**Kick-off: small collaborative robot arm**

Small workshops want to load machines, assemble and test beside their people, with no room for a fence. For them we need a six-axis collaborative robot arm at a middle price, about 1,000 a year.

**Work**
- Payload 3 kg with gripper, centre of mass up to 40 mm in front of the tool face.
- Reach 625 mm, from the shoulder's axis to the last wrist axis.
- Travel each way: at least 300° at the base and the three wrist joints, 150° at shoulder and elbow.
- Speed at least 150°/s in the three main joints and 200°/s in the wrist.
- Repeats within ±0.05 mm.

**Place**
- Floor, wall or ceiling; two people lift it, so 18 kg at most.
- IP54. No cable outside the arm.
- If power fails at standstill it holds its load; the tool may sink 30 mm.
- It must notice contact with a person. ISO 10218-1 applies.

**Neighbours, all given**
- Mounting plate: four M6 on a 126 mm circle, and two 6 mm pins 126 mm apart on a line 10 mm off centre, toward the cable.
- Tool face: ISO 9409-1-50-4-M6. The tool gets 12 or 24 V at 0.8 A, four digital lines and two analogue inputs.
- Our control cabinet: 48 V and CAN, 150 W on average, 15 A for under a second. Its stop circuit cuts the 48 V.

**Making and service**
- We build automation equipment, with our own machining and assembly. Tooling must pay at this volume, and fitters shouldn't have to adjust anything by feel.
- A faulty joint must come off at the customer's with hand tools, without opening its gear.

## Design

## What each joint must hold

The worst pose is the arm stretched out level. From the wrist's first axis the load lies 102.5 mm along and 94 + 40 mm across, so √(102.5² + 134²) = 169 mm away. From the shoulder axis that is 266 + 256.5 + 169 = 691 mm.

I estimate 2.2 kg for the elbow joint, 1.5 kg for each wrist joint and 1.6 kg for tubes, bend and tool flange. These masses are still to be weighed.

| Joint | Load | Arm's own weight | Needed | Rated / peak |
|---|---|---|---|---|
| J2 | 3 × 9.81 × 0.691 = 20 N·m | 36 N·m | 56 N·m | 64 / 107 N·m |
| J3 | 3 × 9.81 × 0.425 = 12.5 N·m | 15 N·m | 27.5 N·m | 36 / 70 N·m |
| J4 | 3 × 9.81 × 0.169 = 5 N·m | 2 N·m | 7 N·m | 7.8 / 28 N·m |

On a wall J1 carries gravity too, about 58 N·m with the sideways offsets. It gets the same drive as J2. J5 and J6 have shorter levers than J4 and share its drive.

## Choices that fix the layout

| Choice | Taken | Alternative at the brief's limits | Why it loses |
|---|---|---|---|
| Reducer | strain wave | planetary with 3 arc minutes of play | 0.00087 rad × 691 mm = 0.6 mm at the tool |
| Ratio | 100:1 | 50:1 | J2's motor would need 56 / (50 × 0.72) = 1.6 N·m; it gives 0.9 |
| | | 160:1 | 3,000 rpm / 160 gives only 112°/s |
| Joint sizes | three | one size for all six | about 5.7 kg more, near 23 kg |
| | | six sizes | six sets of casting and cap tools, each for 1,000 a year |
| Elbow | forearm 110.5 mm beside the upper arm | both tubes in one plane | folded to 150° they would overlap for some 125 mm from the elbow |
| Brake | pin in a star, with a slipping clutch | spring-pressed friction disc of the same radius | its magnet must pull against 105 N; here it lifts a pin against 1.8 N, once the motor has taken the load off it |

## One hollow joint in three sizes

From the output inward come output flange, gear, front plate, motor, rear plate, brake, encoders and drive board, all round a hollow axis.

The gears are sizes 20, 17 and 14, each with its own crossed-roller output bearing. The motors give 0.9, 0.5 and 0.15 N·m. At 72 % efficiency J2 has 0.9 × 100 × 0.72 = 65 N·m, so motor and gear (64 N·m) are matched. In the wrist the gear sets the limit. The 3,000 and 4,000 rpm motors allow 180 and 240°/s; the joints are rated at 178 and 237°/s.

Two ball bearings carry the motor shaft, 6804 in the largest joint. The front one sits in a plate centred in the gear itself, so the wave generator runs true to its teeth. The generator is pressed onto the shaft and locked by a D-bore.

A thin tube, 10 mm outside and 8 mm inside, comes back from the output flange. It turns the absolute encoder and keeps the wires off the motor shaft. One step of the 19-bit encoder is 0.000012 rad × 691 mm = 0.008 mm at the tool.

## Holding without power

A spring drops a pin between the points of a star on the motor shaft, four in the larger joints and three in the wrist. The star slips between two linings, to spare the gear in a stop at speed. In the largest joint the clutch slips at 2 × 0.35 × 105 N × 13.7 mm = 1.0 N·m, or 100 N·m at the output: over the 58 N·m load and under the gear's 107 N·m. That last margin is only 7 % and rests on a friction of 0.35, so it has to be tested. The other sizes slip at about 53 and 22 N·m. In a stop, though, the arm drives the gear, whose friction adds to this: up to 100 / 0.72 = 139 N·m, and 74 and 31 N·m in the others, all over their peaks. Strain wave gears have a second, higher limit for such rare moments, so they are ordered to stand 180, 100 and 40 N·m in an emergency stop, which the maker must confirm. Softer wave springs would spare them too, but hold less and let the tool sink further.

The clutch needs no adjustment. Its clamp ring is screwed tight onto a step, which presses the wave spring from 2.35 to 1.5 mm.

## Links that come apart from outside

Screws reached from inside a housing would mean opening the drive. So ten hexagon bolts stand at each coupling, and a keyhole flange passes over their heads and is twisted 11°. A spanner tightens them through the gap, and one key locks the twist.

At J1, ten M4 bolts at 3.9 kN on a 40.5 mm radius hold 10 × 3,900 × 0.15 × 0.0405 = 237 N·m by friction, against up to 139 N·m in a stop.

The upper tube is Ø71 with a 62 mm bore. Its thinnest neck, Ø62 over Ø54, sees 139,000 / 9,930 = 14 MPa. Stiffness and room for the bolts set these sizes, not strength.

## Materials and processes

| Pieces | Material | Process | What it asks of the shape |
|---|---|---|---|
| Housings, base | A356 | gravity die cast, machined | draft; in the housings, pockets between ribs |
| Elbow bend | A356 | gravity die cast over a sand core | 4 mm wall, wide mouths for the core |
| Encoder carrier | A380 | die cast, machined | drafted legs and bosses |
| Upper tube, forearm, pedestal | 6061-T6 | turned from thick tube, milled | round throughout |
| Output and tool flanges, plates, small hubs | 6061-T6 | turned, drilled or milled | related seats cut in one chucking |
| Brake hub | 7075-T6 | turned, milled, broached | D-bore open at both ends |
| Motor shaft; output tube | 42CrMo4; stainless 304 | turned, ground | stepped journals; one plain diameter |
| Stars, clamp and pressure rings | spring steel | blanked from hardened strip | flat |
| Brake pin; its sleeve | 16MnCr5; phosphor bronze | turned | hard pin in a softer guide |
| Caps | PC-ABS | injection moulded | 2 mm wall, rounded inside corners |
| Gap rings; wire bush | acetal; PA6 | injection moulded | draft |
| Bands; gaskets | NBR; foam | rubber moulded; die cut | squeezed in place |

Gears, motors, bearings, seals, encoders, solenoids and connectors are bought.

## Wires through turning joints

Travel is limited, so no slip rings are needed. Two supply wires and a CAN pair run from board to board through the hollow axes, loose across each joint and held at both ends. In the wrist a full turn falls on 147 mm of wire: 360° / 0.147 m = 2,450° a metre. These wires are a wearing part. Their life at this twist isn't known: it has to be tested, and an interval for changing them set from it.

Each board feeds its own drive first and fuses what lies beyond: 10 A at J1 and J2, 3 A at J3, 2.5 A in the wrist. With all joints beyond J1 at rated torque and full speed, I estimate at least 12 A through its slow fuse, which it must stand for a second or two.

## Building and repairing it

Each joint is built and closed up to its board on the bench. On the base, J1, J2, upper tube with J3, bend, forearm, wrist joints and tool flange are then twisted on in turn, with the wires' tail passed through each. Wires are held and plugged at mid-travel; gap rings, bands and caps close the arm. Last, the pedestal is pinned and screwed under the base. Its foot repeats the base's holes, and its four M6 screws are reached from the side, above the foot.

To change a joint, the fitter takes off the caps, slides back the bands, springs off the gap rings, unplugs the wires, slackens ten bolts at each end, lifts the joint off its keys and twists it off. No plug passes the 8 mm tube, so the contacts must first be pushed out of their housings. That is the slow step.

## Check against the brief

| Target | Verdict |
|---|---|
| 3 kg, 40 mm ahead of the face | not shown yet: on estimated masses the drives suffice, with 56 of 64 N·m needed at J2, 7 of 7.8 N·m at J4 and, on a wall, 58 of 64 N·m at J1. That leaves only 9 to 13 % in hand, so the joints must be weighed before release. A drive that then falls short must be made stronger |
| Reach 625 mm | met: 266 + 256.5 + 102.5 |
| Travel 300° / 150° | met: 360° / 150°. The drives of J2 and J3 could turn 175°, but past about 155° at J3 the wrist can meet the shoulder, and past about 154° at J2 the elbow meets the floor even with the pedestal below, so the controller stops both at 150°. At J2, with the base alone on a flat floor, wall or ceiling, the elbow, 47 mm in radius, would touch down at about 114°, where 266 mm × cos 114° = −(157 − 47) mm. For 150° it needs 266 mm × cos 30° − (157 − 47) mm = 120 mm more height, so a pedestal as slim as the base adds 130 mm. The controller keeps forearm and wrist off floor and pedestal |
| Speed 150 / 200°/s | met by the drives: 178 / 237°/s; beside people the contact cap below may allow less |
| ±0.05 mm | to be tested |
| 18 kg | not shown yet: 17 kg with the pedestal, but that is an estimate with 1 kg in hand, so the whole arm has to be weighed before release |
| Holds; sinks 30 mm at most | holding to be tested; sink missed at worst, by 3 mm. Up to 0.9° each at J2 and J3 and 1.2° at J4 adds up to 21 mm. The clutches also slip as they catch the load, at J2 alone by up to 0.9° × 56 / (139 − 56) = 0.6°, or 7 mm. J3 adds 4 mm and J4 1 mm, which makes 33 mm. Five points at J2 and J3 would bring it to 28 mm, but leave the pin only 20.2 / 5 − 1.6 = 2.4 ms. So a quicker pin has to be worked out, and the sink must be measured with the arm stretched out |
| IP54 | to be tested |
| Any mounting position | torque suffices on estimated masses, with least in hand on a wall; open until the joints are weighed, as above |
| No outside cable | met: all wires run inside the links and hollow axes |
| Notices contact, ISO 10218-1 | not shown yet: the monitoring of the contact cap has to be designed, and contact forces measured, as below |
| Mounting plate, tool face | met: holes for four M6 screws on 126 mm, seats for two 6 mm pins 126 mm apart and 10 mm off centre; four M6 and a 6 mm pin hole on 50 mm, Ø63 spigot |
| Tool supply and signals | to be tested; the converter is rated 1 A, the socket 1.5 A |
| 48 V, CAN, 150 W, 15 A | voltage and bus met; power to be tested. All six joints at rated torque and full speed would take at least 18 A, so the controller slows them before the arm draws 15 A, and keeps its average to 150 W |
| Joint changed with hand tools | met, with the wire contacts as above |
| Nothing adjusted by feel | met; one encoder gap is set by measured shims |
| Middle price, tooling | not costed; pieces, assembly and tools have to be priced for 1,000 a year before tools are ordered |

Weak spots that remain:
- Lining wear of 0.1 mm costs 0.1 / 0.85 = 12 % of brake torque. At J2 the 88 N·m left still hold the load, but the tool sinks about 3 mm further. The wear to be allowed must be settled along with the quicker pin.
- Cap screws go in dry, because threadlocker cracks PC-ABS, so they need checking at service.

## Light touches and a late brake pin

- There are no torque sensors. Contact is judged from motor current, and gear friction hides light touches. Beside people the controller therefore keeps to a safety-rated cap on speed and torque, at the cost of pace. Its values are set from measured contact forces, which must stay within ISO/TS 15066. The monitoring that makes the cap safety-rated isn't in the model yet and has to be designed to ISO 10218-1.
- At 3,950 rpm a gap in a four-pointed star would last 2.6 ms, and the pin needs about 2.2 ms. If it misses, the load drops. So in the wrist joints the star has three points: 15.2 ms a turn / 3 − 1.2 ms for the point = 3.9 ms. The larger joints have four: at 2,970 rpm a gap lasts 20.2 / 4 − 1.6 = 3.4 ms.

The model that follows doesn't have the quicker brake pin that the sink asks for. Before the arm is released, that pin, the weights of joints and arm, the maker's word on the gears in emergency stops and the values and monitoring of the contact cap must be settled.

design.py (build123d, millimetres) builds the pieces and their assembly, and ends with product, the parts list, where each made piece names the folder of its shop programs. Its other words: bodies: what moves as one, the first standing still; joins: how the copies of a body hold; joints: a tree, each at 0 in the pose drawn; stops: copies that meet at the end of a range; couples: gears, screws, belts and cables; springs: their two ends; order: each copy with the way it comes from, and how far; show: about six seconds of the product at work; stands: false if it is held, hung or bolted down; mounted: what a wall, door or bench holds; yearly: how many are made in a year; spec: the ratings, loads, sizes and flows of such a product; drives: what moves each axis; tools: tool points with their payload; unit: two parts of one bought reducer or screw; harnesses: wires and cables with their ends, holds and runs, cut to length; tolerances: datums, sizes and fits that matter, by piece. Part 1 of 3:

FILE: design.py
"""Six-axis collaborative arm: 3 kg payload, 625 mm reach."""

import math
from collections import defaultdict
from dataclasses import dataclass
from functools import cache
from types import SimpleNamespace

from build123d import *


# ---------------------------------------------------------------- axes
SHOULDER_HEIGHT = 157
SHOULDER_OFFSET = 127
UPPER_ARM = 266
ELBOW_OFFSET = 110.5
FOREARM = 256.5
WRIST_OFFSET = 102.5
TOOL_FACE = -94
SOCKET_BEARING = 123
J1_ZERO = 180  # from the socket
POSE = {"J1": 90, "J2": -44, "J3": 77, "J4": 0, "J5": 90, "J6": 0}  # from the upright arm
TRAVEL = {"J1": 360, "J2": 175, "J3": 175, "J4": 360, "J5": 360, "J6": 360}  # each way, with no stops; the controller ends J2 and J3 at 150
# A drive stores its turn as the supply fails; its brake stops the joint within half a turn, so the encoder finds that turn again.
RATIO = 100

# ---------------------------------------------------------------- fits and threads
PLAY = 0.04  # comes off pilots and bonded seats
SNUG = 0.015  # comes off the pilots that centre the motor shaft in its gear, g6 in H7
PILOT_PLAY = 0.08  # comes off the pilots of the couplings
TIGHT = 0.01  # bearing journals, m5
BOND = 0.02  # round bearings, hubs, encoder rings and keys, which slide into place and are bonded there
PRESS = 0.025  # pressed sleeves, h6 in H7
GENERATOR_PRESS = 0.03  # the motor shaft's nose, h6 in the wave generator's H6 bore
END_PLAY = 0.4  # behind the rear bearing and the output tube, for the stack of lengths
LEAD = 0.5  # lead-in chamfer
EDGE = 0.3  # lead-in on small and thin pieces
DRAFT = 2
PITCH = {2: 0.4, 2.5: 0.45, 3: 0.5, 4: 0.7, 6: 1, 8: 0.5, 10: 0.75, 26: 1.5}  # from M8 up they are fine threads
CLEARANCE = {2: 2.2, 2.5: 2.9, 3: 3.4, 4: 4.5, 6: 6.6}

# ---------------------------------------------------------------- joint modules
# A module lies along Z about the crossing of barrel and branch: output toward -Z, cap toward +Z, branch toward +X.
SLANT = 15  # of the cap's rim
SLOPE = math.tan(math.radians(SLANT))
BLEND = 2.5  # between barrel and branch
CAP_WALL, CAP_SKIRT, CAP_SEAT, NOTCH_W, NOTCH_EDGE = 2, 2, 1.5, 8, 0.8
CAP_ROOT, SKIRT_ROOT = CAP_WALL / 2, 0.6  # radii in a cap's inside corners, and beside its gasket
FACET_Y, FACET_ANGLE = 27, 35
GASKET_T, GASKET_W, GASKET_GAP = 3, 3.2, 2  # closed-cell foam, squeezed by a third
BAND_SQUEEZE, BAND_LIP = 0.15, 0.6  # a band is drawn so far into each face that it seals; the height of its running lip
BAND_LINE = 0.4  # the groove round a seam band, and the joint line across a tube band
SLIT_W, SLIT_LEAN = 1.2, 4  # the slit of a gap ring

# Keyhole coupling and the ribbed face of a branch
BOLT_ANGLES = [a for a in range(0, 360, 30) if a % 180]
TWIST = 11
KEY_ANGLE = 180  # one key, so that a coupling closes in one position only
WASHER = {3: (6, 0.5), 4: (8, 0.8)}  # captive under the bolts' heads, ISO 10673 small series
RIB, POCKET_DEPTH, WELL_D, CHANNEL_W, CHANNEL_WALL = 3, 12, 26, 14, 3

# Gear, motor and shafts
GEAR_BACK, GEAR_GRIP, SPLINE_FLANGE, SPLINE_RIM = -24.5, 6, 3.5, 2
FRONT_T, FRONT_ANGLES, FRONT_COUNTERSINK, FRONT_TAP = 3, (45, 135, 225, 315), 5.8, 6.5
FRONT_ROOM = GEAR_BACK + FRONT_T + 0.5  # the housing's shoulder stays clear of the front plate
REAR_T, REAR_PILOT = 4, 1.5
SEAL_W, FRONT_BEARING, BEARING_LIP = 5, -18.5, 1.5
CORD, GROOVE_W, GROOVE_DEPTH = 1.5, 2.2, 1.15
STACK_START, END_TURNS = -9, 4
SHAFT_START, SHAFT_END_D, SHAFT_BORE, FLAT_X = -36, 14, 11, -6.5
FRONT_FLAT, REAR_FLAT = 5, 7.5
TUBE_D, TUBE_BORE, TUBE_SEAL_W = 10, 8, 3
TUBE_HUB_D, TUBE_HUB_T, TUBE_HUB_PILOT, TUBE_HUB_L, TUBE_HUB_CIRCLE = 26, 2.2, 14, 13, 20
TUBE_HUB_SINK, TUBE_HUB_TAP, TUBE_SOCKET = 5.5, 4.5, 8
TUBE_HUB_ANGLES = (45, 135, 225, 315)
GEAR_PILOT_D, GEAR_PILOT_L, OUTPUT_GRIP, COUNTERBORE = 26, 3, 5.5, 6
BUSH_D, BUSH_L, BUSH_HEAD_D, BUSH_HEAD_T = 10.5, 3.7, 13, 1.5

# Brake, encoders and board. Heights count from the deck, the top of the rear plate
HUB_Z, HUB_SLEEVE_D, HUB_STEP_D, HUB_D, HUB_TOP = 0.5, 16, 24.5, 30, 10
CLAMP_T, CLAMP_CIRCLE, CLAMP_ANGLES = 0.8, 20.5, (30, 150, 270)
HUB_FLAT_R, HUB_FLAT_ANGLES = 11.4, (90, 210, 330)  # they turn the pressure ring
STAR_Z, STAR_T, STAR_TIP_D, STAR_POINTS, STAR_POINT_W = 4, 1.5, 35, 4, 4
WRIST_STAR_POINTS = 3  # its motors turn faster
STAR_BORE, LINING_T = HUB_STEP_D + 0.2, 0.5
WAVE_BORE, WAVES, WAVE_FITTED, WAVE_FREE = 25, 3, 1.5, 2.35
CLAMP_SEAT, PRESSURE_Z = STAR_Z - LINING_T, STAR_Z + STAR_T + LINING_T
HUB_FLANGE = PRESSURE_Z + CLAMP_T + WAVE_FITTED
BRAKE_ANGLE, BRAKE_R, BRAKE_STROKE = 30, 19.5, 2.5
SLEEVE_D, SLEEVE_L, SLEEVE_HEAD = 5, 5, 3.5
PIN_STEM_D, PIN_STEM_L, PIN_COLLAR_D, PIN_COLLAR_T, PLUNGER_D, PLUNGER_L = 3, 7, 7, 2, 4, 13
SPRING_D, SPRING_WIRE, SPRING_FITTED, SPRING_FREE, SPRING_COILS = 5.2, 0.35, 4, 9.5, 4  # 1 N with the pin down, 1.8 N lifted
SOLENOID_D, SOLENOID_L, SOLENOID_THREAD = 12, 9.5, 10
RING_D, RING_BORE, RING_T, AIR_GAP = 24, 17, 2, 0.5
READER_T, READER_END, READER_HOLES = 2, 21, [(17, -7), (17, 7)]
SHIM_T = 0.5  # under the motor's reader, chosen by the ring's measured height over the deck
MOTOR_READER_ANGLE, OUTPUT_READER_ANGLE, MOTOR_LEAD_ANGLE = 270, 135, 240
CARRIER_D, CARRIER_Z, CARRIER_T, CARRIER_CIRCLE = 52, 15, 3, 43
CARRIER_TOP = CARRIER_Z + CARRIER_T
LEG_ANGLES, LEG_D, LEG_PAD, SPIGOT_D, SPIGOT_L = (90, 210, 330), 7, 2, 5, 1
BOSS_ANGLES, BOSS_D, BOSS_TAP = (60, 180, 300), 6, 5.5
SUPPORT_D, SUPPORT_W, SUPPORT_FLANGE_D, SUPPORT_FLANGE_T, SUPPORT_RACE_D = 15, 4, 16.5, 0.8, 11.6  # flanged ball bearing F6700
ENCODER_HUB_D, ENCODER_HUB_L, ENCODER_HUB_LIP = 19, 3.5, 0.8
ENCODER_HUB_Z = CARRIER_TOP + READER_T + AIR_GAP
BOARD_Z, BOARD_T, BOARD_EYE, BOARD_HOLE = 29, 1.6, 14, 2.7
GROMMET_D, GROMMET_Z, GROMMET_NECK, GROMMET_BORES = 16, 25, 1.5, {"Large grommet": 3.7, "Small grommet": 2.8}
POST_L, POST_TAP, PLATE_TAP = 40, 8, 7
TIE_POST_L, TIE_POST_Y, TOOL_POST_L = 25, 11.5, 10
POSTS = {"Cap post": (3, POST_L, 3.5), "Tie post": (3, TIE_POST_L, 3.5), "Tool tie post": (2.5, TOOL_POST_L, 6)}  # thread, length, stud
LEAD_SLOT_L, LEAD_SLOT_W = 14, 9


@dataclass(frozen=True)
class Module:
    """One size of joint. Round sizes are diameters; places are along the module's axes."""

    name: str
    barrel: float
    end: float  # the housing's output end
    gap: float  # the black seam beyond it
    branch: float
    rim: float  # where the cap's rim crosses the axis
    top: float
    crown: tuple  # radius of the cap's edge over the branch, and opposite it
    saddle: tuple  # the step in the barrel: lowest, highest, roundness
    post_circle: float
    post_angles: tuple
    flare: tuple  # where a tube's band ends: diameter, width of the band
    pilot: float
    recess: float
    tube_flange: float
    bolt: tuple  # thread, length, circle, keyhole
    hub: float
    gear: tuple  # catalogue size, outside, pitch circle, width of the teeth
    gear_screws: tuple  # count, length in the housing, length in the output flange
    motor: tuple  # outside, bore, length of the stack
    bearing: tuple  # number, bore, outside, width
    rotor_seat: float
    room: float  # behind the motor
    wave: tuple  # the brake's wave spring: thickness, N as fitted
    rating: tuple  # N m without end and at peaks (the lesser of the gear's limit and 72 % of motor x ratio), degrees a second

    neck = property(lambda m: m.barrel - 2)
    disc = property(lambda m: m.recess + 1)
    seam = property(lambda m: m.end - m.gap)
    face = property(lambda m: m.seam - m.recess)
    branch_face = property(lambda m: m.branch - m.recess)
    bolt_tap = property(lambda m: m.bolt[1] - m.disc + 2 * PITCH[m.bolt[0]])
    key = property(lambda m: m.bolt[0])
    gear_front = property(lambda m: m.end + 3)
    gear_output = property(lambda m: m.gear_front - 1)
    gear_circle = property(lambda m: m.gear[1] - 6)
    gear_angles = property(lambda m: [360 * (k + 0.5) / m.gear_screws[0] for k in range(m.gear_screws[0])])
    gear_seat = property(lambda m: GEAR_BACK - m.gear[3])
    gear_heads = property(lambda m: m.gear_seat + GEAR_GRIP - m.gear_screws[1])
    spline = property(lambda m: m.gear[1] - 12)
    output_circle = property(lambda m: m.hub - 8)
    output_seat = property(lambda m: m.gear_output + OUTPUT_GRIP - m.gear_screws[2])
    front_d = property(lambda m: m.spline - 3)
    front_circle = property(lambda m: m.spline - 10.5)
    o_ring = property(lambda m: m.gear[2] + 2)
    stack_end = property(lambda m: STACK_START + m.motor[2])
    throat = property(lambda m: m.motor[0] - 2)
    floor = property(lambda m: m.stack_end + END_TURNS + 2)
    deck = property(lambda m: m.floor + REAR_T)
    rear_bearing = property(lambda m: m.deck - BEARING_LIP - m.bearing[3])
    plate_circle = property(lambda m: m.room - 9)
    channel_x = property(lambda m: m.motor[0] / 2 + CHANNEL_WALL)
    tie_post = property(lambda m: (m.channel_x, TIE_POST_Y))
    lead_r = property(lambda m: (m.motor[0] + m.motor[1]) / 4 + 1)
    tube_start = property(lambda m: m.face + TUBE_HUB_SINK - TUBE_HUB_T + TUBE_HUB_L - TUBE_SOCKET)
    tube_length = property(lambda m: m.deck + ENCODER_HUB_Z + ENCODER_HUB_L - ENCODER_HUB_LIP - END_PLAY - m.tube_start)
    band = property(lambda m: min(m.gap, 6))


SHOULDER = Module(
    "Shoulder", barrel=100, end=-57.5, gap=9.5, branch=60, rim=38.5, top=68, crown=(4.5, 9.5), saddle=(-54.5, -31, 0.4),
    post_circle=83, post_angles=(45, 135, 225, 315), flare=(88, 6.5), pilot=93, recess=4, tube_flange=6,
    bolt=(4, 12, 81, 8.5), hub=70, gear=(20, 90, 51, 7.5), gear_screws=(12, 25, 16), motor=(70, 42, 20),
    bearing=(6804, 20, 32, 7), rotor_seat=23.5, room=91, wave=(0.5, 105), rating=(64, 107, 178))
ELBOW = Module(
    "Elbow", barrel=90, end=-54, gap=9, branch=53, rim=34, top=63, crown=(6, 9.5), saddle=(-49.5, -25, 0.6),
    post_circle=73, post_angles=(60, 180, 300), flare=(78, 6.5), pilot=83, recess=4, tube_flange=6,
    bolt=(4, 12, 72, 8.5), hub=62, gear=(17, 80, 43, 6.5), gear_screws=(12, 25, 16), motor=(60, 36, 16),
    bearing=(6803, 17, 26, 5), rotor_seat=19.5, room=81, wave=(0.4, 55), rating=(36, 70, 178))
WRIST = Module(
    "Wrist", barrel=77, end=-49.5, gap=5, branch=48, rim=28.5, top=60, crown=(5, 5), saddle=(-42.5, -24.5, 3),
    post_circle=62, post_angles=(60, 180, 300), flare=(73, 5), pilot=71, recess=3, tube_flange=4,
    bolt=(3, 10, 61, 7), hub=52, gear=(14, 70, 36, 6), gear_screws=(8, 20, 10), motor=(50, 30, 14),
    bearing=(6802, 15, 24, 5), rotor_seat=17.5, room=69, wave=(0.3, 23), rating=(7.8, 28, 237))

# Drive boards: the way by which the supply comes in, the fuse at its way out in amperes, diameter,
# the radii of their notches and of the motor's socket, the family of their power plugs
ARM_BOARD = SimpleNamespace(name="Arm drive board", inlet="shaft", fuse=10, d=76, bus_r=33, lead_r=29, motor_r=32, posts=ELBOW,
                            plug="VH", plug_reach=13.5, bulk=("47uF 63V hybrid polymer", "CAN8"))
ELBOW_BOARD = SimpleNamespace(**vars(ARM_BOARD) | {"name": "Elbow drive board", "inlet": "branch", "fuse": 3})  # it feeds the wrist's lighter wires and plugs
WRIST_BOARD = SimpleNamespace(name="Wrist drive board", inlet="branch", fuse=2.5, d=67, bus_r=27.5, lead_r=28, motor_r=29, posts=WRIST,
                              plug="XH", plug_reach=9, bulk=("22uF 63V hybrid polymer", "CAN6"))
SUPPLY_Y, CAN_Y, SHAFT_SUPPLY_ANGLE, SHAFT_CAN_ANGLE, BRAKE_LEAD_ANGLE = 2, -6.5, 208, 95, 35
FUSED = "+48V_F"  # the supply as it leaves a board for the next one, behind its fuse
MOTOR_ENCODER_NETS = ["+5V", "GND", "ENC_A", "ENC_B", "ENC_Z"]
OUTPUT_ENCODER_NETS = ["+3V3", "GND", "CS", "SCK", "MISO", "MOSI"]
TOOL_NETS = ["GND", "+24V_TOOL", "IO1", "IO2", "IO3", "IO4", "AI1", "AI2"]

# ---------------------------------------------------------------- links
BASE_D, BASE_H, BASE_SKIRT, BASE_NECK = 140, SHOULDER_HEIGHT + SHOULDER.seam, 19.5, 80
FOOT_CIRCLE, FOOT_ANGLES, FOOT_T = 126, (45, 135, 225, 315), 10.2
FOOT_POCKET_R, FOOT_POCKET_W = 55, (18, 27)
DOWEL_D, DOWEL_DEPTH, DOWEL_X, DOWEL_SLOT = 6, 7, 10, 7
BASE_ROOM, BASE_WEB, BASE_EYE = (94, 86), 74, 50
BASE_GASKET_D = 102
PEDESTAL_H, PEDESTAL_FLANGE, PEDESTAL_WAIST, PEDESTAL_BORE = 130, 12, 112, 100
PEDESTAL_PIN_L, PEDESTAL_PIN_DEPTH = 14, 8
COVER_D, COVER_T, COVER_SINK, COVER_CIRCLE, COVER_ANGLES, COVER_TAP = 116, 1.5, 4, 108, range(30, 360, 60), 7.5
SOCKET_X, SOCKET_Z, SOCKET_W, SOCKET_T, SOCKET_D, SOCKET_HOLES, SOCKET_TAP = 61, 24, 34, 3, 22, 26, 6
SOCKET_THREAD, SOCKET_L, SOCKET_CAP_W, SOCKET_CAP_L = 26, 13, 32, 7
EARTH_X, TIE_MOUNT_W, TIE_MOUNT_H = 32, 12.5, 3.5
UPPER_TUBE_D, FOREARM_D = 71, 65
UPPER_TUBE_L = UPPER_ARM - SHOULDER.branch_face - ELBOW.branch_face
BEND_END = 51
FOREARM_L = FOREARM - WRIST.branch_face - (BEND_END - WRIST.recess)
UPPER_BORE, UPPER_THROAT, FOREARM_BORE, FOREARM_THROAT, THROAT_L = 62, 54, 58, 45, 16
BAND_LEDGE, BAND_STRETCH, TUBE_BAND_STRETCH = 1.5, 1.007, 1.015
FOREARM_KEYS = (KEY_ANGLE, KEY_ANGLE - 180)  # the caps of J3 and J4 face opposite ways
BEND_WALL, BEND_FLANGES, BEND_MOUTHS = 4, (17, 14), (56, 46)

# Tool face to ISO 9409-1-50-4-M6
TOOL_D, TOOL_SPIGOT_D, TOOL_SPIGOT_L, TOOL_RECESS_D, TOOL_DEPTH, TOOL_CIRCLE, TOOL_PIN = 75, 63, 7, 31.5, 6, 50, 6
TOOL_ANGLES, TOOL_PIN_ANGLE = (45, 135, 225, 315), 180
TOOL_MOUTH = TOOL_PIN + 2 * EDGE  # the countersink that breaks the edge of each hole in the face
TOOL_SEAM, TOOL_SOCKET_Z, TOOL_SOCKET_TIP, TOOL_SOCKET_SEAT = -63.5, TOOL_FACE + 22, 50, 37
TOOL_PILOT_D, TOOL_PILOT_L, TOOL_RING_BORE, TOOL_RING_ANGLES, TOOL_RING_TAP, TOOL_COUNTERSINK = 68, 1.5, 48, range(15, 360, 60), 6, 7
TOOL_DOWEL_D, TOOL_DOWEL_L, TOOL_DOWEL_DEPTH = 3, 10, 6  # it clocks the ring on the flange
TOOL_ROOM_D, TOOL_LEDGE, TOOL_SUMP_D, TOOL_SUMP = 52, -79, 36, -84
TOOL_BOARD_D, TOOL_BOARD_CIRCLE, TOOL_BOARD_ANGLES = 50, 43, (0, 115, 245)

UP = (Align.CENTER, Align.CENTER, Align.MIN)
SQUARE = Plane((0, 0, 0), x_dir=(0, 0, 1), z_dir=(1, 0, 0)).location  # from a barrel's axis to its branch's
OVER = Rot(180, 0, 0)


# ---------------------------------------------------------------- shared sketches and cutters
def polar(r, angle):
    return r * math.cos(math.radians(angle)), r * math.sin(math.radians(angle))


def on_circle(d, angles, z=0):
    return [(*polar(d / 2, a), z) for a in angles]


def drafted(d, length, angle=DRAFT):
    """The diameter that d has grown to after that length."""
    return d + 2 * length * math.tan(math.radians(angle))


def half_section(*corners):
    """The half section of a round piece from corners (diameter, z). A third number is a chamfer, or, if negative, a radius."""
    with BuildSketch(Plane.XZ) as section:
        with BuildLine():
            Polyline(*[(c[0] / 2, c[1]) for c in corners], close=True)
        make_face()
        for d, z, size in (c for c in corners if len(c) == 3):
            corner = section.vertices().sort_by_distance((d / 2, z, 0))[0]
            chamfer(corner, size) if size > 0 else fillet(corner, -size)
    return section.sketch


@cache
def blind_hole(d, depth, tapped=True):
    """A hole down from z = 0 that ends in the drill's point. The drill goes two pitches past a thread, 1 mm past a reamer."""
    core, end = (d - PITCH[d], depth + 2 * PITCH[d]) if tapped else (d - 0.2, depth + 1)
    with BuildPart() as hole:
        revolve(half_section((0, 0), (d, 0), (d, -depth), (core, -depth), (core, -end),
                             (0, -end - core / 2 * math.tan(math.radians(20)))), Axis.Z)
    return hole.part


def rim_plane(z):
    return Plane((0, 0, z), x_dir=(-1, 0, -SLOPE), z_dir=(-SLOPE, 0, 1))


def oval(d, z):
    """A barrel of diameter d, cut at the slant of the cap's rim."""
    with BuildSketch(rim_plane(z)) as outline:
        Ellipse(d / 2 * math.hypot(1, SLOPE), d / 2)
    return outline.sketch


def key_way(m, angle=KEY_ANGLE):
    """The seat of a round-ended parallel key, DIN 6885 A, which lies across the bolt circle where there is no bolt."""
    with BuildSketch() as slot, Locations(polar(m.bolt[2] / 2, angle)):
        SlotOverall(2 * m.key + 0.2, m.key + BOND, rotation=angle)
    return slot.sketch


@cache
def coupling_seat(m):
    """The recess, tapped holes and key pocket that take a keyhole flange. The mating face is z = 0."""
    with BuildPart() as seat:
        revolve(half_section((0, 0), (m.pilot, 0), (m.pilot, m.recess - EDGE), (m.pilot + 4 * EDGE, m.recess + EDGE),
                             (0, m.recess + EDGE)), Axis.Z)
        with Locations(*on_circle(m.bolt[2], BOLT_ANGLES)):
            add(blind_hole(m.bolt[0], m.bolt_tap))
        extrude(key_way(m), -m.key / 2)
    return seat.part


def keyholes(m, plane, key_angle=KEY_ANGLE):
    """A bolt's head passes the round end; a twist brings its shank to the end of the slot, and the key's way over its pocket."""
    thread, _, circle, eye = m.bolt
    with BuildSketch() as keyhole:
        with BuildLine(mode=Mode.PRIVATE):
            way = CenterArc((0, 0), circle / 2, 0, TWIST)
        SlotArc(way, CLEARANCE[thread])
        with Locations(polar(circle / 2, TWIST)):
            Circle(eye / 2)
    with BuildSketch(plane) as pattern:
        for angle in BOLT_ANGLES:
            add(keyhole.sketch, rotation=angle)
        add(key_way(m, key_angle))
    return pattern.sketch


# ---------------------------------------------------------------- housings and caps
def saddle_line(m, d, lift=0, level=None):
    """The saddle-shaped line along which the barrel steps down to its neck, or a level line through the same angles."""
    low, high, k = m.saddle
    fall = lambda a: (math.hypot(math.cos(math.radians(a)), k) - k) / (math.hypot(1, k) - k)
    points = [Vector(*polar(d / 2, a), high - (high - low) * fall(a) + lift if level is None else level) for a in range(180, 540, 10)]
    return Wire([Edge.make_spline(points, periodic=True, parameters=list(range(len(points) + 1)))])


@cache
def housing_skin(m, stock=0):
    """The outside of a housing. Stock lengthens its three machined ends."""
    with BuildPart() as skin:
        Cylinder(m.barrel / 2, 240, rotation=(0, 0, 180))
        Cylinder(m.neck / 2, m.branch + stock, rotation=(0, 90, 0), align=UP)
        fillet(skin.edges().filter_by(GeomType.BSPLINE), BLEND)
        add(Solid.make_loft([saddle_line(m, m.neck - 2, level=m.end + 1), saddle_line(m, m.neck - 1, -1.6), saddle_line(m, m.barrel + 1, 1.6),
                             saddle_line(m, 3 * m.barrel, 1.6), saddle_line(m, 3 * m.barrel, level=110)], ruled=True), mode=Mode.INTERSECT)
        with Locations((0, 0, m.end - stock)):
            Cylinder(m.neck / 2, 40 + stock, rotation=(0, 0, 180), align=UP)
        if m is WRIST:  # a bead runs up to the cap's rim
            loft([oval(m.barrel - 1, m.rim - 6), oval(m.barrel + 3.6, m.rim - 1.6), oval(m.barrel + 3.6, m.rim - 0.5),
                  oval(m.barrel - 1, m.rim - 0.3)], ruled=True)
        split(bisect_by=rim_plane(m.rim + CAP_SKIRT + stock), keep=Keep.BOTTOM)
    return skin.part


def wire_way(m, margin=0):
    """Seen into the branch: the well in its middle, and the channel from there toward the cap."""
    reach = m.floor + 13
    with BuildSketch() as way:
        Circle(WELL_D / 2 + margin)
        with Locations((reach / 2, 0)):
            RectangleRounded(reach + 2 * margin, CHANNEL_W + 2 * margin, 3 + margin)
    return way.sketch


@cache
def rib_cell(inner, outer, rib):
    """A pocket between two radii and two ribs that stand 30 degrees apart."""
    with BuildSketch() as cell:
        Circle(outer)
        Circle(inner, mode=Mode.SUBTRACT)
        with Locations(polar(rib / 2 / math.sin(math.radians(15)), 15)):
            Polygon((0, 0), polar(2 * outer, 0), polar(2 * outer, 30), align=None, mode=Mode.INTERSECT)
        fillet(cell.vertices(), 1.5)
    return cell.sketch


@cache
def branch_pockets(m):
    """What the die leaves hollow in a branch: two rings of pockets between ribs, and the wire way."""
    mouth, bolt_r = Plane(Pos(m.branch, 0, 0) * SQUARE), m.bolt[2] / 2
    with BuildSketch(mouth) as cells:
        for angle in range(0, 360, 30):
            add(rib_cell(bolt_r - 4, m.pilot / 2 - 1.5, 2 * m.bolt[0] + 1), rotation=angle)
        for angle in range(30, 330, 30):
            add(rib_cell(WELL_D / 2 + RIB, bolt_r - 4 - RIB, RIB), rotation=angle)
    with BuildPart() as pockets:
        extrude(cells.sketch, POCKET_DEPTH + m.recess, dir=(-1, 0, 0), taper=DRAFT)
        Cylinder(m.barrel / 2 - 0.3, 2 * m.barrel, rotation=(0, 0, 180), mode=Mode.SUBTRACT)
        extrude(mouth * wire_way(m), m.branch - m.channel_x, dir=(-1, 0, 0), taper=DRAFT)
    return pockets.part


@cache
def make_housing(m):
    with BuildPart() as housing:
        add(housing_skin(m))
        # Seats of gear, stator and rear plate, and the room for the brake
        revolve(half_section(
            (0, m.end - LEAD), (m.gear[1] + 4 * LEAD, m.end - LEAD), (m.gear[1], m.end + LEAD), (m.gear[1], m.gear_seat),
            (m.spline, m.gear_seat, EDGE), (m.spline, FRONT_ROOM), (m.motor[0], FRONT_ROOM, LEAD), (m.motor[0], m.stack_end),
            (m.throat, m.stack_end), (m.throat, m.floor, EDGE), (m.room, m.floor), (drafted(m.room, m.top - m.floor, 1.5), m.top),
            (0, m.top)), Axis.Z, mode=Mode.SUBTRACT)
        add(branch_pockets(m), mode=Mode.SUBTRACT)
        with Locations(Pos(m.branch_face, 0, 0) * SQUARE):
            add(coupling_seat(m), mode=Mode.SUBTRACT)
        with Locations(*on_circle(m.gear_circle, m.gear_angles, m.gear_seat)):
            add(blind_hole(3, GEAR_GRIP + 1), rotation=(180, 0, 0), mode=Mode.SUBTRACT)
        with Locations(*on_circle(m.plate_circle, LEG_ANGLES, m.floor)):
            add(blind_hole(4, PLATE_TAP), mode=Mode.SUBTRACT)
    return housing.part


def cap_drum(m, wall):
    """A drafted drum. On the larger caps the radius of its edge swells away from the branch."""
    foot, d, top = m.barrel + 0.4 - 2 * wall, m.barrel - 2 - 2 * wall, m.top - wall
    with BuildPart() as drum:
        if m is WRIST:
            revolve(half_section((0, 10), (foot, 10), (d, top, wall - m.crown[0]), (0, top)), Axis.Z)
        else:
            rings = []
            for angle in range(0, 91, 15):
                out, up = polar(1, angle)
                near, far = [Vector(side * (d / 2 + 0.2 - (r - wall) * (1 - out)), 0, top - (r - wall) * (1 - up)) for side, r in zip((1, -1), m.crown)]
                plane = Plane((near + far) / 2, x_dir=near - far, z_dir=(near - far).cross(Vector(0, 1, 0)))
                rings.append(Wire.make_circle((near - far).length / 2, plane))
            add(Solid.make_loft([Wire.make_circle(foot / 2, Plane.XY.offset(10)), rings[0]], ruled=True))
            add(Solid.make_loft(rings))
    return drum.part


def cap_dome(m, wall=0):
    """The drum of a cap, with its notches and facets, or the room inside it."""
    floor = m.deck + POST_L + (0 if wall else CAP_SEAT)
    with BuildPart() as dome:
        add(cap_drum(m, wall))
        if m is WRIST:
            for side in (1, -1):
                facet = Plane((0, side * FACET_Y, m.top), z_dir=(0, side * math.tan(math.radians(FACET_ANGLE)), 1))
                split(bisect_by=facet.offset(-wall), keep=Keep.BOTTOM)
                if wall:
                    fillet(dome.faces().filter_by(facet).edges(), 1.5 * CAP_ROOT)
        with BuildPart(mode=Mode.SUBTRACT) as notches:
            with BuildSketch(Plane.XY.offset(floor)):
                with Locations(*[Rot(0, 0, a) * Pos(m.post_circle / 2 + 6, 0) for a in m.post_angles]):
                    SlotCenterToCenter(12, NOTCH_W + 1.5 * wall)
            extrude(amount=10, taper=-DRAFT)
            fillet(notches.edges().group_by(Axis.Z)[0], CAP_ROOT + wall / 2)
        if wall or m is not WRIST:
            fillet(dome.edges(Select.NEW), CAP_ROOT if wall else NOTCH_EDGE)
    return dome.part


@cache
def cap_skin(m):
    with BuildPart() as skin:
        add(cap_dome(m))
        split(bisect_by=rim_plane(m.rim + 1))
        loft([oval(m.barrel + more, m.rim + z) for more, z in ((4.4, 0), (4.1, 3.5), (3.5, 5), (2.2, 6.3), (-4, 10))], ruled=True)
        fillet(skin.edges(Select.NEW), CAP_ROOT)
    return skin.part


@cache
def cap_room(m):
    """The inside of a cap: its skirt passes over the housing, and its shoulder presses the gasket"""
    shoulder = m.rim + CAP_SKIRT + GASKET_GAP * math.hypot(1, SLOPE)
    with BuildPart() as room:
        add(cap_dome(m, CAP_WALL))
        split(bisect_by=rim_plane(m.rim + 1))
        with BuildPart() as skirt:
            loft([oval(m.barrel + 1, m.rim - 1), oval(m.barrel + 0.5, shoulder)], ruled=True)
            fillet(skirt.faces().sort_by(Axis.Z)[-1].edges(), SKIRT_ROOT)
        with Locations(*on_circle(m.post_circle, m.post_angles, m.deck + POST_L - 1)):
            Cylinder(CLEARANCE[3] / 2, CAP_SEAT + 1, align=UP)
    return room.part


def make_cap(m):
    with BuildPart() as cap:
        add(cap_skin(m))
        add(cap_room(m), mode=Mode.SUBTRACT)
    return cap.part


def make_cap_gasket(m):  # drawn at its free thickness
    with BuildPart() as gasket:
        with BuildSketch():
            Ellipse(m.barrel / 2 * math.hypot(1, SLOPE), m.barrel / 2)
            Ellipse((m.barrel / 2 - GASKET_W) * math.hypot(1, SLOPE), m.barrel / 2 - GASKET_W, mode=Mode.SUBTRACT)
        extrude(amount=GASKET_T)
    return gasket.part


def ring_slit(m):
    """The wedge that splits a gap ring. It leans on every side, so that the mould's blade shuts on the core at an angle."""
    with BuildPart() as slit:
        with BuildSketch(), Locations((-m.pilot / 2, 0)):
            Rectangle(m.neck - m.pilot, SLIT_W, align=(Align.MAX, Align.CENTER))
        extrude(amount=m.gap, taper=-SLIT_LEAN)
    return slit.part


def make_gap_ring(m):
    """A split ring that bridges the spanner gap and backs the band."""
    top, seat = m.gap - 0.3, m.neck - 2
    with BuildPart() as ring:
        revolve(half_section((seat + 0.2, 0), (seat + 0.02, top), (m.pilot, top), (m.pilot + 0.2, 0)), Axis.Z)
        add(ring_slit(m), mode=Mode.SUBTRACT)
    return ring.part


def make_seam_band(m):
    """It covers the whole gap ring and its slit. Its foot presses on the link, and its greased lip runs on the housing's machined end."""
    bore, d = round((m.neck - 2) / BAND_STRETCH, 1), m.neck + 0.2  # it grips the gap ring; its outside is drawn as stretched
    top, line = m.gap + 2 * BAND_SQUEEZE, m.gap - m.band + BAND_SQUEEZE
    groove = [(d, line - BAND_LINE), (d - 2 * BAND_LINE, line), (d, line + BAND_LINE)] if m.gap > m.band else []
    with BuildPart() as band:
        revolve(half_section((bore, 0), (d, 0), *groove, (d, top - BAND_LIP), (d - 0.6, top), (d - 1.4, top), (d - 1.8, top - BAND_LIP),
                             (bore, top - BAND_LIP)), Axis.Z)
    return band.part


def make_tube_band(m):
    """It is stretched onto its ledge, and squeezed between the tube's collar and its flare."""
    small, width = m.flare[0], m.flare[1] + 2 * BAND_SQUEEZE
    bore = round((small - 2 * BAND_LEDGE) / TUBE_BAND_STRETCH, 1)  # its outside is drawn as stretched
    heads = max(m.bolt[2] + m.bolt[3] - 1, bore + 0.5)  # room round the bolts
    with BuildPart() as band:
        revolve(half_section((m.neck, 0), (small, width), (bore, width), (bore, width - BAND_LEDGE),
                             (heads, width - 3), (m.neck - 4, 0)), Axis.Z)
        line = half_section((m.neck - BAND_LINE, 0), (m.neck + 1, 0), (m.neck + 1, width), (small - BAND_LINE, width))
        for angle in (100, 280):
            extrude(Rot(0, 0, angle) * line, BAND_LINE, both=True, mode=Mode.SUBTRACT)
    return band.part


# ---------------------------------------------------------------- drive train
def make_output_flange(m):
    back, sink, nose = m.face + m.disc, m.face + TUBE_HUB_SINK, m.gear_output + GEAR_PILOT_L
    with BuildPart() as flange:
        revolve(half_section(
            (TUBE_HUB_D + 1, m.face, LEAD), (m.pilot - PILOT_PLAY, m.face, EDGE), (m.pilot - PILOT_PLAY, back, EDGE), (m.hub, back),
            (m.hub, m.gear_output, EDGE), (GEAR_PILOT_D - PLAY, m.gear_output), (GEAR_PILOT_D - PLAY, nose, LEAD),
            (TUBE_HUB_PILOT, nose), (TUBE_HUB_PILOT, sink, EDGE), (TUBE_HUB_D + 1, sink)), Axis.Z)
        extrude(keyholes(m, Plane.XY.offset(m.face)), m.disc, mode=Mode.SUBTRACT)
        with Locations(*[Pos(p) * OVER for p in on_circle(m.output_circle, m.gear_angles, m.face)]):
            CounterBoreHole(CLEARANCE[3] / 2, COUNTERBORE / 2, m.output_seat - m.face)
        with Locations(*on_circle(TUBE_HUB_CIRCLE, TUBE_HUB_ANGLES, sink)):
            add(blind_hole(2.5, TUBE_HUB_TAP), rotation=(180, 0, 0), mode=Mode.SUBTRACT)
    return flange.part


def make_front_plate(m):
    """It is centred in the circular spline and screwed to it, so the gear alone places the front bearing."""
    seat, back, top = m.bearing[2] + BOND, GEAR_BACK + FRONT_T, FRONT_BEARING + m.bearing[3]
    with BuildPart() as plate:
        revolve(half_section(
            (seat, GEAR_BACK, LEAD), (m.front_d - SNUG, GEAR_BACK, EDGE), (m.front_d - SNUG, back, EDGE), (seat + 16, back),
            (seat + 6, back + 5), (seat + 6, top, EDGE), (seat, top, EDGE), (seat, FRONT_BEARING), (seat - 3, FRONT_BEARING),
            (seat - 3, GEAR_BACK + SEAL_W), (seat, GEAR_BACK + SEAL_W)), Axis.Z)
        with BuildSketch(Plane.XY.offset(GEAR_BACK)):
            Circle((m.o_ring + CORD + GROOVE_W) / 2)
            Circle((m.o_ring + CORD - GROOVE_W) / 2, mode=Mode.SUBTRACT)
        extrude(amount=GROOVE_DEPTH, mode=Mode.SUBTRACT)
        with Locations(*on_circle(m.front_circle, FRONT_ANGLES, back)):
            CounterSinkHole(CLEARANCE[2.5] / 2, FRONT_COUNTERSINK / 2, counter_sink_angle=90)
    return plate.part


def lead_slot(m):
    """The window in the rear plate for the motor's leads."""
    with BuildSketch() as slot:
        with Locations(polar(m.lead_r + 1, MOTOR_LEAD_ANGLE)):
            SlotOverall(LEAD_SLOT_L, LEAD_SLOT_W, rotation=MOTOR_LEAD_ANGLE + 90)
    return slot.sketch


def bus_notch(m):
    """The notch in the rear plate for the supply and bus wires."""
    with BuildSketch() as notch:
        with Locations((m.channel_x + 8, 0)):
            RectangleRounded(18, CHANNEL_W + 2, 3.5)
    return notch.sketch


def make_rear_plate(m):
    seat, under = m.bearing[2] + BOND, m.floor - REAR_PILOT
    lip = m.deck - BEARING_LIP + END_PLAY
    with BuildPart() as plate:
        revolve(half_section(
            (seat, m.rear_bearing, EDGE), (seat + 6, m.rear_bearing, EDGE), (seat + 6, under), (m.throat - SNUG, under, EDGE),
            (m.throat - SNUG, m.floor), (m.room - 1, m.floor, EDGE), (m.room - 1, m.deck, EDGE), (seat - 3, m.deck),
            (seat - 3, lip), (seat, lip)), Axis.Z)
        extrude(lead_slot(m), m.deck, mode=Mode.SUBTRACT)
        extrude(bus_notch(m), m.deck, mode=Mode.SUBTRACT)
        with Locations(*on_circle(m.plate_circle, LEG_ANGLES, m.deck)):
            Hole(CLEARANCE[4] / 2)
        with Locations(*on_circle(m.post_circle, m.post_angles, m.deck), (*m.tie_post, m.deck)):
            Hole(3 / 2)
        with Locations(*on_circle(CARRIER_CIRCLE, LEG_ANGLES, m.deck)):
            CounterBoreHole(2.5 / 2, SPIGOT_D / 2, SPIGOT_L + 0.2)
        with Locations((*polar(BRAKE_R, BRAKE_ANGLE), m.deck)):
            CounterSinkHole(SLEEVE_D / 2, SLEEVE_D / 2 + EDGE, counter_sink_angle=90)
    return plate.part


def make_motor_shaft(m):
    nose, end, journal, top = SHAFT_END_D + GENERATOR_PRESS, SHAFT_END_D - BOND, m.bearing[1] + TIGHT, m.deck + HUB_TOP + RING_T
    front, collar = FRONT_BEARING + m.bearing[3], m.rotor_seat + 2
    with BuildPart() as shaft:
        revolve(half_section(
            (SHAFT_BORE, SHAFT_START), (nose, SHAFT_START, EDGE), (nose, GEAR_BACK - 0.5), (journal, GEAR_BACK - 0.5, 0.15), (journal, front),
            (m.rotor_seat, front), (m.rotor_seat, STACK_START - 1.5), (collar, STACK_START - 1.5), (collar, STACK_START),
            (m.rotor_seat - PLAY, STACK_START), (m.rotor_seat - PLAY, m.rear_bearing, EDGE), (journal, m.rear_bearing),
            (journal, m.deck + HUB_Z, 0.2), (end, m.deck + HUB_Z), (end, top, EDGE), (SHAFT_BORE, top)), Axis.Z)
        for z, length in ((SHAFT_START, FRONT_FLAT), (top, REAR_FLAT)):  # flats for the D-bores of wave generator and brake hub
            with Locations((FLAT_X - 1, 0, z)):
                Box(2, SHAFT_END_D, 2 * length, mode=Mode.SUBTRACT)
    return shaft.part


def bore_flat(start, length):
    """The land that gives a hub's bore its D, where it lies on a flat of the motor shaft."""
    with BuildPart() as land, Locations((FLAT_X - BOND - 0.5, 0, start)):
        Box(1, 6, length, align=UP)
    return land.part


def make_output_tube(m):
    """It brings the output's angle back to the encoder, and shields the wires from the motor shaft. It is ground for its seal, bearing and hubs."""
    d = TUBE_D - BOND
    with BuildPart() as tube:
        revolve(half_section((TUBE_BORE, 0), (d, 0, EDGE), (d, m.tube_length, EDGE), (TUBE_BORE, m.tube_length)), Axis.Z)
    return tube.part


def make_tube_hub():
    top = TUBE_HUB_L - TUBE_HUB_T
    with BuildPart() as hub:
        revolve(half_section(
            (BUSH_D, -TUBE_HUB_T, EDGE), (TUBE_HUB_D, -TUBE_HUB_T, EDGE), (TUBE_HUB_D, 0, EDGE), (TUBE_HUB_PILOT - PLAY, 0),
            (TUBE_HUB_PILOT - PLAY, top, LEAD), (TUBE_D, top, EDGE), (TUBE_D, top - TUBE_SOCKET), (TUBE_BORE + 0.5, top - TUBE_SOCKET),
            (TUBE_BORE + 0.5, BUSH_L + 0.3 - TUBE_HUB_T), (BUSH_D, BUSH_L + 0.3 - TUBE_HUB_T)), Axis.Z)
        with Locations(*on_circle(TUBE_HUB_CIRCLE, TUBE_HUB_ANGLES)):
            Hole(CLEARANCE[2.5] / 2)
    return hub.part


def make_wire_bush():
    with BuildPart() as bush:
        revolve(half_section((TUBE_BORE, -BUSH_HEAD_T, -1), (BUSH_HEAD_D, -BUSH_HEAD_T, -0.5), (BUSH_HEAD_D, 0), (BUSH_D - 0.1, 0),
                             (BUSH_D - 0.18, BUSH_L, EDGE), (TUBE_BORE - 0.1, BUSH_L)), Axis.Z)
    return bush.part


# ---------------------------------------------------------------- brake, encoders and boards
def hub_flats(play=0):
    """What is taken off the brake hub's step for its three flats."""
    with BuildSketch() as flats, Locations(*[Rot(0, 0, a) * Pos(HUB_FLAT_R + play + 1, 0) for a in HUB_FLAT_ANGLES]):
        Rectangle(2, 10)
    return flats.sketch


def make_brake_hub():
    """The clamp ring is screwed tight onto its step, whose length presses the wave spring 0.85 mm: there is nothing to adjust.
    Between its two linings (friction 0.35) the star slips at 1, 0.53 or 0.22 N m: over the load, and under what the gear stands in an emergency stop."""
    top = HUB_TOP + RING_T
    with BuildPart() as hub:
        revolve(half_section((SHAFT_END_D, HUB_Z, 0.2), (HUB_SLEEVE_D, HUB_Z, EDGE), (HUB_SLEEVE_D, CLAMP_SEAT), (HUB_STEP_D, CLAMP_SEAT, 0.2),
                             (HUB_STEP_D, HUB_FLANGE), (HUB_D, HUB_FLANGE), (HUB_D, HUB_TOP, EDGE), (RING_BORE - BOND, HUB_TOP),
                             (RING_BORE - BOND, top, EDGE), (SHAFT_END_D, top)), Axis.Z)
        extrude(hub_flats(), HUB_FLANGE, mode=Mode.SUBTRACT)
        add(bore_flat(top - REAR_FLAT + 0.5, REAR_FLAT - 0.5))
        with Locations(*on_circle(CLAMP_CIRCLE, CLAMP_ANGLES)):
            Hole(2 / 2)
    return hub.part


def make_brake_star(points):
    """The pin needs 2.2 ms to drop through the star's thickness. A gap stays under it for 3.4 ms at 2970 rpm with four points,
    and for 3.9 ms at the wrist's 3950 rpm with three."""
    with BuildPart() as star:
        with BuildSketch() as outline:
            Circle(HUB_D / 2)
            with PolarLocations(HUB_D / 2, points):
                Rectangle(STAR_TIP_D - HUB_D, STAR_POINT_W)
            fillet(outline.vertices(), 0.8)
            Circle(STAR_BORE / 2, mode=Mode.SUBTRACT)
        extrude(amount=STAR_T)
    return star.part


def make_brake_lining():
    return make_ring(STAR_BORE, HUB_D, LINING_T)


def make_pressure_ring():
    with BuildPart() as ring:
        add(make_ring(STAR_BORE, HUB_D, CLAMP_T))
        extrude(hub_flats(0.1), CLAMP_T)
    return ring.part


def make_clamp_ring():
    with BuildPart() as ring:
        with BuildSketch():
            Circle(HUB_D / 2)
            Circle(HUB_SLEEVE_D / 2 + 0.1, mode=Mode.SUBTRACT)
            with Locations(*on_circle(CLAMP_CIRCLE, CLAMP_ANGLES)):
                Circle(CLEARANCE[2] / 2, mode=Mode.SUBTRACT)
        extrude(amount=CLAMP_T)
    return ring.part


def make_brake_pin():
    """Its upper end is the solenoid's armature. Without current its collar drops between the star's points."""
    stem, plunger, top = PIN_STEM_D - 0.12, PLUNGER_D - 0.2, PIN_COLLAR_T + PLUNGER_L  # play enough to run as hardened, unground
    with BuildPart() as pin:
        revolve(half_section((0, -PIN_STEM_L), (stem, -PIN_STEM_L, EDGE), (stem, 0, -LEAD), (PIN_COLLAR_D, 0), (PIN_COLLAR_D, PIN_COLLAR_T),
                             (plunger, PIN_COLLAR_T, -EDGE), (plunger, top, EDGE), (0, top)), Axis.Z)
    return pin.part


def make_pin_sleeve():
    with BuildPart() as sleeve:
        revolve(half_section((PIN_STEM_D, -SLEEVE_L), (SLEEVE_D + PRESS, -SLEEVE_L, EDGE), (SLEEVE_D + PRESS, 0), (PIN_COLLAR_D, 0),
                             (PIN_COLLAR_D, SLEEVE_HEAD, EDGE), (PIN_STEM_D, SLEEVE_HEAD, LEAD)), Axis.Z)
    return sleeve.part


def make_brake_spring():
    with BuildPart() as spring:
        Cylinder(SPRING_D / 2, SPRING_FITTED, align=UP)
        Hole(SPRING_D / 2 - SPRING_WIRE)
    return spring.part


def reader_holes():
    return [tuple((Rot(0, 0, a) * Pos(p)).position) for a in (MOTOR_READER_ANGLE, OUTPUT_READER_ANGLE) for p in READER_HOLES]


def carrier_casting():
    """A deck on three legs, with three bosses for the board. The die parts at the deck's top."""
    with BuildPart() as casting:
        for centre, d in (((0, 0), CARRIER_D), (polar(BRAKE_R, BRAKE_ANGLE), SOLENOID_THREAD + 6)):
            with Locations((*centre, CARRIER_Z)):
                Cone(d / 2, drafted(d, CARRIER_T, 3) / 2, CARRIER_T, align=UP)
        with Locations(*on_circle(CARRIER_CIRCLE, LEG_ANGLES, -SPIGOT_L)):
            length = CARRIER_Z + SPIGOT_L
            Cone(drafted(LEG_D, -length, 1.5) / 2, LEG_D / 2, length, align=UP)
        with Locations(*on_circle(CARRIER_CIRCLE, LEG_ANGLES, CARRIER_TOP)):
            Cone(BOSS_D / 2, drafted(BOSS_D, -LEG_PAD, 5) / 2, LEG_PAD, align=UP)
        with Locations(*on_circle(CARRIER_CIRCLE, BOSS_ANGLES, CARRIER_TOP)):
            Cone(BOSS_D / 2, drafted(BOSS_D, CARRIER_TOP - BOARD_Z) / 2, BOARD_Z - CARRIER_TOP, align=UP)
        roots = casting.edges().filter_by(GeomType.CIRCLE).filter_by_position(Axis.Z, CARRIER_Z, CARRIER_TOP)
        fillet([e for e in roots if e.is_closed], 0.8)
        for centre, d in (((0, 0), SUPPORT_D - 1.5), (polar(BRAKE_R, BRAKE_ANGLE), SOLENOID_THREAD - 2)):
            with Locations((*centre, CARRIER_Z)):
                Cone(drafted(d, CARRIER_T, 5) / 2, d / 2, CARRIER_T, align=UP, mode=Mode.SUBTRACT)
    return casting.part


def make_carrier():
    with BuildPart() as carrier:
        add(carrier_casting())
        with Locations(*on_circle(CARRIER_CIRCLE, LEG_ANGLES)):
            Hole(CLEARANCE[2.5] / 2)
        with BuildSketch(), Locations(*on_circle(CARRIER_CIRCLE, LEG_ANGLES)):
            Circle(LEG_D / 2)
            Circle((SPIGOT_D - PLAY) / 2, mode=Mode.SUBTRACT)
        extrude(amount=-SPIGOT_L, mode=Mode.SUBTRACT)
        Hole((SUPPORT_D - TIGHT) / 2)
        with Locations(polar(BRAKE_R, BRAKE_ANGLE)):
            Hole(SOLENOID_THREAD / 2)
        with Locations(*reader_holes()):
            Hole(2 / 2)
        with Locations(*on_circle(CARRIER_CIRCLE, BOSS_ANGLES, BOARD_Z)):
            add(blind_hole(2.5, BOSS_TAP), mode=Mode.SUBTRACT)
    return carrier.part


def make_encoder_hub():
    """Its nose stops on the inner ring of the support bearing, whose flange lies on the same face as the reader: that sets the air gap."""
    nose, lip = SUPPORT_FLANGE_T - READER_T - AIR_GAP, ENCODER_HUB_L - ENCODER_HUB_LIP
    with BuildPart() as hub:
        revolve(half_section((TUBE_D, nose, 0.2), (SUPPORT_RACE_D, nose), (RING_BORE - 3, 0), (RING_BORE - BOND, 0, EDGE), (RING_BORE - BOND, RING_T),
                             (ENCODER_HUB_D, RING_T), (ENCODER_HUB_D, ENCODER_HUB_L, EDGE), (TUBE_BORE, ENCODER_HUB_L, -0.7), (TUBE_BORE, lip),
                             (TUBE_D, lip)), Axis.Z)
    return hub.part


def make_drive_board(b):
    notches = [(0, b.bus_r, 20), (MOTOR_READER_ANGLE, b.lead_r, 9), (OUTPUT_READER_ANGLE, b.lead_r, 9), (BRAKE_LEAD_ANGLE, b.lead_r, 6)]
    with BuildPart() as board:
        with BuildSketch():
            Circle(b.d / 2)
            Circle(BOARD_EYE / 2, mode=Mode.SUBTRACT)
            for angle, r, width in notches:
                with Locations(polar(r + 10, angle)):
                    RectangleRounded(20, width, 2, rotation=angle, mode=Mode.SUBTRACT)
            with Locations(*[Rot(0, 0, a) * Pos(b.posts.post_circle / 2 + 5, 0) for a in b.posts.post_angles]):
                SlotCenterToCenter(10, 7, mode=Mode.SUBTRACT)
            with Locations(*on_circle(CARRIER_CIRCLE, BOSS_ANGLES)):
                Circle(BOARD_HOLE / 2, mode=Mode.SUBTRACT)
        extrude(amount=BOARD_T)
    return board.part


def make_tool_board():
    with BuildPart() as board:
        Cylinder(TOOL_BOARD_D / 2, BOARD_T, align=UP)
        with Locations(*on_circle(TOOL_BOARD_CIRCLE, TOOL_BOARD_ANGLES)):
            Hole(BOARD_HOLE / 2)
    return board.part


# ---------------------------------------------------------------- base
def socket_holes():
    return [(SOCKET_X, y * SOCKET_HOLES / 2, SOCKET_Z + z * SOCKET_HOLES / 2) for y, z in ((-1, -1), (1, -1), (1, 1), (-1, 1))]

def base_pocket(outline, z):
    """A drafted pocket, with a rounded floor at z, that runs out upward through the flare."""
    with BuildPart() as pocket:
        extrude(Plane.XY.offset(z) * outline, BASE_H, taper=-1)
        fillet(pocket.edges().group_by(Axis.Z)[0], 1.5)
    return pocket.part


@cache
def base_skin(stock=0):
    """The flared outside with its bolt pockets and the socket's seat. Stock lengthens both ends."""
    back, mouth = FOOT_POCKET_W
    with BuildSketch() as bolt_pocket:
        with Locations((FOOT_POCKET_R, 0)):
            Polygon((0, -back / 2), (20, -mouth / 2), (20, mouth / 2), (0, back / 2), align=None)
        fillet(bolt_pocket.vertices(), 4)
    with BuildSketch() as socket_pocket, Locations((SOCKET_X + 11.6, 0)):
        RectangleRounded(20, SOCKET_W + 6, 2)
    with BuildPart() as skin:
        revolve(half_section((0, -stock), (drafted(BASE_D, stock, 1), -stock), (drafted(BASE_D, -BASE_SKIRT, 1), BASE_SKIRT, -20),
                             (drafted(SHOULDER.neck, BASE_H - BASE_NECK, 1), BASE_NECK, -30),
                             (drafted(SHOULDER.neck, -stock, 1), BASE_H + stock), (0, BASE_H + stock)), Axis.Z)
        for angle in FOOT_ANGLES:
            add(base_pocket(bolt_pocket.sketch, FOOT_T), rotation=(0, 0, angle), mode=Mode.SUBTRACT)
            fillet(skin.edges(Select.NEW), 2)
        add(base_pocket(socket_pocket.sketch, SOCKET_Z - SOCKET_W / 2 - 1), mode=Mode.SUBTRACT)
    return skin.part


def base_room(stock=0):
    with BuildPart() as room:
        flare = (BASE_ROOM[0] - BASE_ROOM[1]) / BASE_WEB
        revolve(half_section((0, -stock), (BASE_ROOM[0] + flare * stock, -stock), (BASE_ROOM[1], BASE_WEB, -4), (BASE_EYE, BASE_WEB, -2),
                             (drafted(BASE_EYE, BASE_WEB - BASE_H - stock), BASE_H + stock), (0, BASE_H + stock)), Axis.Z)
    return room.part


def socket_seat():
    with BuildSketch(Plane.YZ.offset(SOCKET_X)) as seat:
        with Locations((0, SOCKET_Z)):
            RectangleRounded(SOCKET_W + 1, SOCKET_W + 1, 4.5)
    return seat.sketch


def pin_points(z=0):
    return [(DOWEL_X, y * FOOT_CIRCLE / 2, z) for y in (1, -1)]


@cache
def pin_seats():
    """The locating hole and slot that take two pins from below, up from z = 0."""
    with BuildPart() as seats:
        with Locations(Pos(DOWEL_X, FOOT_CIRCLE / 2) * OVER):
            add(blind_hole(DOWEL_D + BOND, DOWEL_DEPTH, tapped=False))
        with BuildSketch(), Locations((DOWEL_X, -FOOT_CIRCLE / 2)):
            SlotOverall(DOWEL_SLOT, DOWEL_D + BOND, rotation=90)
        extrude(amount=DOWEL_DEPTH)
    return seats.part


def make_pedestal():
    """It lifts the base, so that the elbow clears a flat floor with the shoulder at 150 degrees. Its foot repeats the base's holes."""
    foot = PEDESTAL_FLANGE - PEDESTAL_H
    with BuildPart() as pedestal:
        revolve(half_section(
            (PEDESTAL_BORE, -PEDESTAL_H, LEAD), (BASE_D, -PEDESTAL_H, LEAD), (BASE_D, foot, LEAD), (PEDESTAL_WAIST, foot, -1.5),
            (PEDESTAL_WAIST, -PEDESTAL_FLANGE, -1.5), (BASE_D, -PEDESTAL_FLANGE, LEAD), (BASE_D, 0, LEAD), (PEDESTAL_BORE, 0, LEAD)), Axis.Z)
        with Locations(*on_circle(FOOT_CIRCLE, FOOT_ANGLES, -PEDESTAL_H)):
            Cylinder(CLEARANCE[6] / 2, PEDESTAL_FLANGE, align=UP, mode=Mode.SUBTRACT)
        with Locations(*on_circle(FOOT_CIRCLE, FOOT_ANGLES, -PEDESTAL_FLANGE)):
            Cylinder(6 / 2, PEDESTAL_FLANGE, align=UP, mode=Mode.SUBTRACT)
        with Locations((0, 0, -PEDESTAL_H)):
            add(pin_seats(), mode=Mode.SUBTRACT)
        with Locations(*pin_points()):
            add(blind_hole(DOWEL_D, PEDESTAL_PIN_DEPTH, tapped=False), mode=Mode.SUBTRACT)
    return pedestal.part


def make_base():
    with BuildPart() as base:
        add(base_skin())
        add(base_room(), mode=Mode.SUBTRACT)
        with Locations((0, 0, BASE_H - SHOULDER.recess)):
            add(coupling_seat(SHOULDER), rotation=(0, 0, J1_ZERO), mode=Mode.SUBTRACT)
        with Locations(*on_circle(FOOT_CIRCLE, FOOT_ANGLES)):
            Cylinder(CLEARANCE[6] / 2, FOOT_T, align=UP, mode=Mode.SUBTRACT)
        # Locating hole and slot, the cover's recess, the earth screw and the socket
        add(pin_seats(), mode=Mode.SUBTRACT)
        Cylinder(COVER_D / 2, COVER_SINK, align=UP, mode=Mode.SUBTRACT)
        Cylinder(BASE_GASKET_D / 2, COVER_SINK + GASKET_GAP, align=UP, mode=Mode.SUBTRACT)
        with Locations(*on_circle(COVER_CIRCLE, COVER_ANGLES, COVER_SINK)):
            add(blind_hole(3, COVER_TAP), rotation=(180, 0, 0), mode=Mode.SUBTRACT)
        with Locations((EARTH_X, 0, BASE_WEB)):
            Cylinder(4 / 2, BASE_H, align=UP, mode=Mode.SUBTRACT)
        extrude(socket_seat(), 15, mode=Mode.SUBTRACT)
        with Locations((0, 0, SOCKET_Z)):
            Cylinder(SOCKET_D / 2, BASE_D, rotation=(0, 90, 0), align=UP, mode=Mode.SUBTRACT)
        with Locations(*socket_holes()):
            add(blind_hole(3, SOCKET_TAP), rotation=(0, 90, 0), mode=Mode.SUBTRACT)
    return base.part


def make_base_cover():
    with BuildPart() as cover:
        Cylinder(COVER_D / 2 - 0.3, COVER_T, align=UP)
        with Locations(*on_circle(COVER_CIRCLE, COVER_ANGLES)):
            Hole(CLEARANCE[3] / 2)
    return cover.part


def make_base_gasket():
    """It lies in a step inside the screws, so that the cover seats on metal"""
    with BuildPart() as gasket:
        Cylinder(BASE_GASKET_D / 2 - 0.1, GASKET_T, align=UP)
        Hole(BASE_ROOM[0] / 2)
    return gasket.part


# ---------------------------------------------------------------- tubes and bend
def tube_end(m, d):
    """The outside of a tube's end, from its mating face: keyhole flange, spanner groove, band ledge and flare."""
    flare, top = m.flare[0], m.tube_flange + m.flare[1]
    run = max((flare - d) * 0.5, 6)
    return [(m.pilot - PILOT_PLAY, 0, EDGE), (m.pilot - PILOT_PLAY, m.recess + 0.1), (m.neck, m.recess + 0.1), (m.neck, m.tube_flange),
            (m.hub, m.tube_flange), (m.hub, top - BAND_LEDGE), (flare - 2 * BAND_LEDGE, top - BAND_LEDGE),
            (flare - 2 * BAND_LEDGE, top), (flare, top), (flare, top + 0.4), (d, top + run, -8)]


def far_end(corners, length):
    return [(c[0], length - c[1], *c[2:]) for c in reversed(corners)]


def make_upper_tube():
    length = UPPER_TUBE_L
    with BuildPart() as tube:
        revolve(half_section(*tube_end(SHOULDER, UPPER_TUBE_D), *far_end(tube_end(ELBOW, UPPER_TUBE_D), length), (UPPER_THROAT, length, LEAD),
                             (UPPER_THROAT, length - THROAT_L), (UPPER_BORE, length - THROAT_L - 6), (UPPER_BORE, 0, LEAD)), Axis.Z)
        extrude(keyholes(SHOULDER, Plane.XY), SHOULDER.tube_flange, mode=Mode.SUBTRACT)
        extrude(keyholes(ELBOW, Plane(Pos(0, 0, length) * OVER)), ELBOW.tube_flange, mode=Mode.SUBTRACT)
    return tube.part
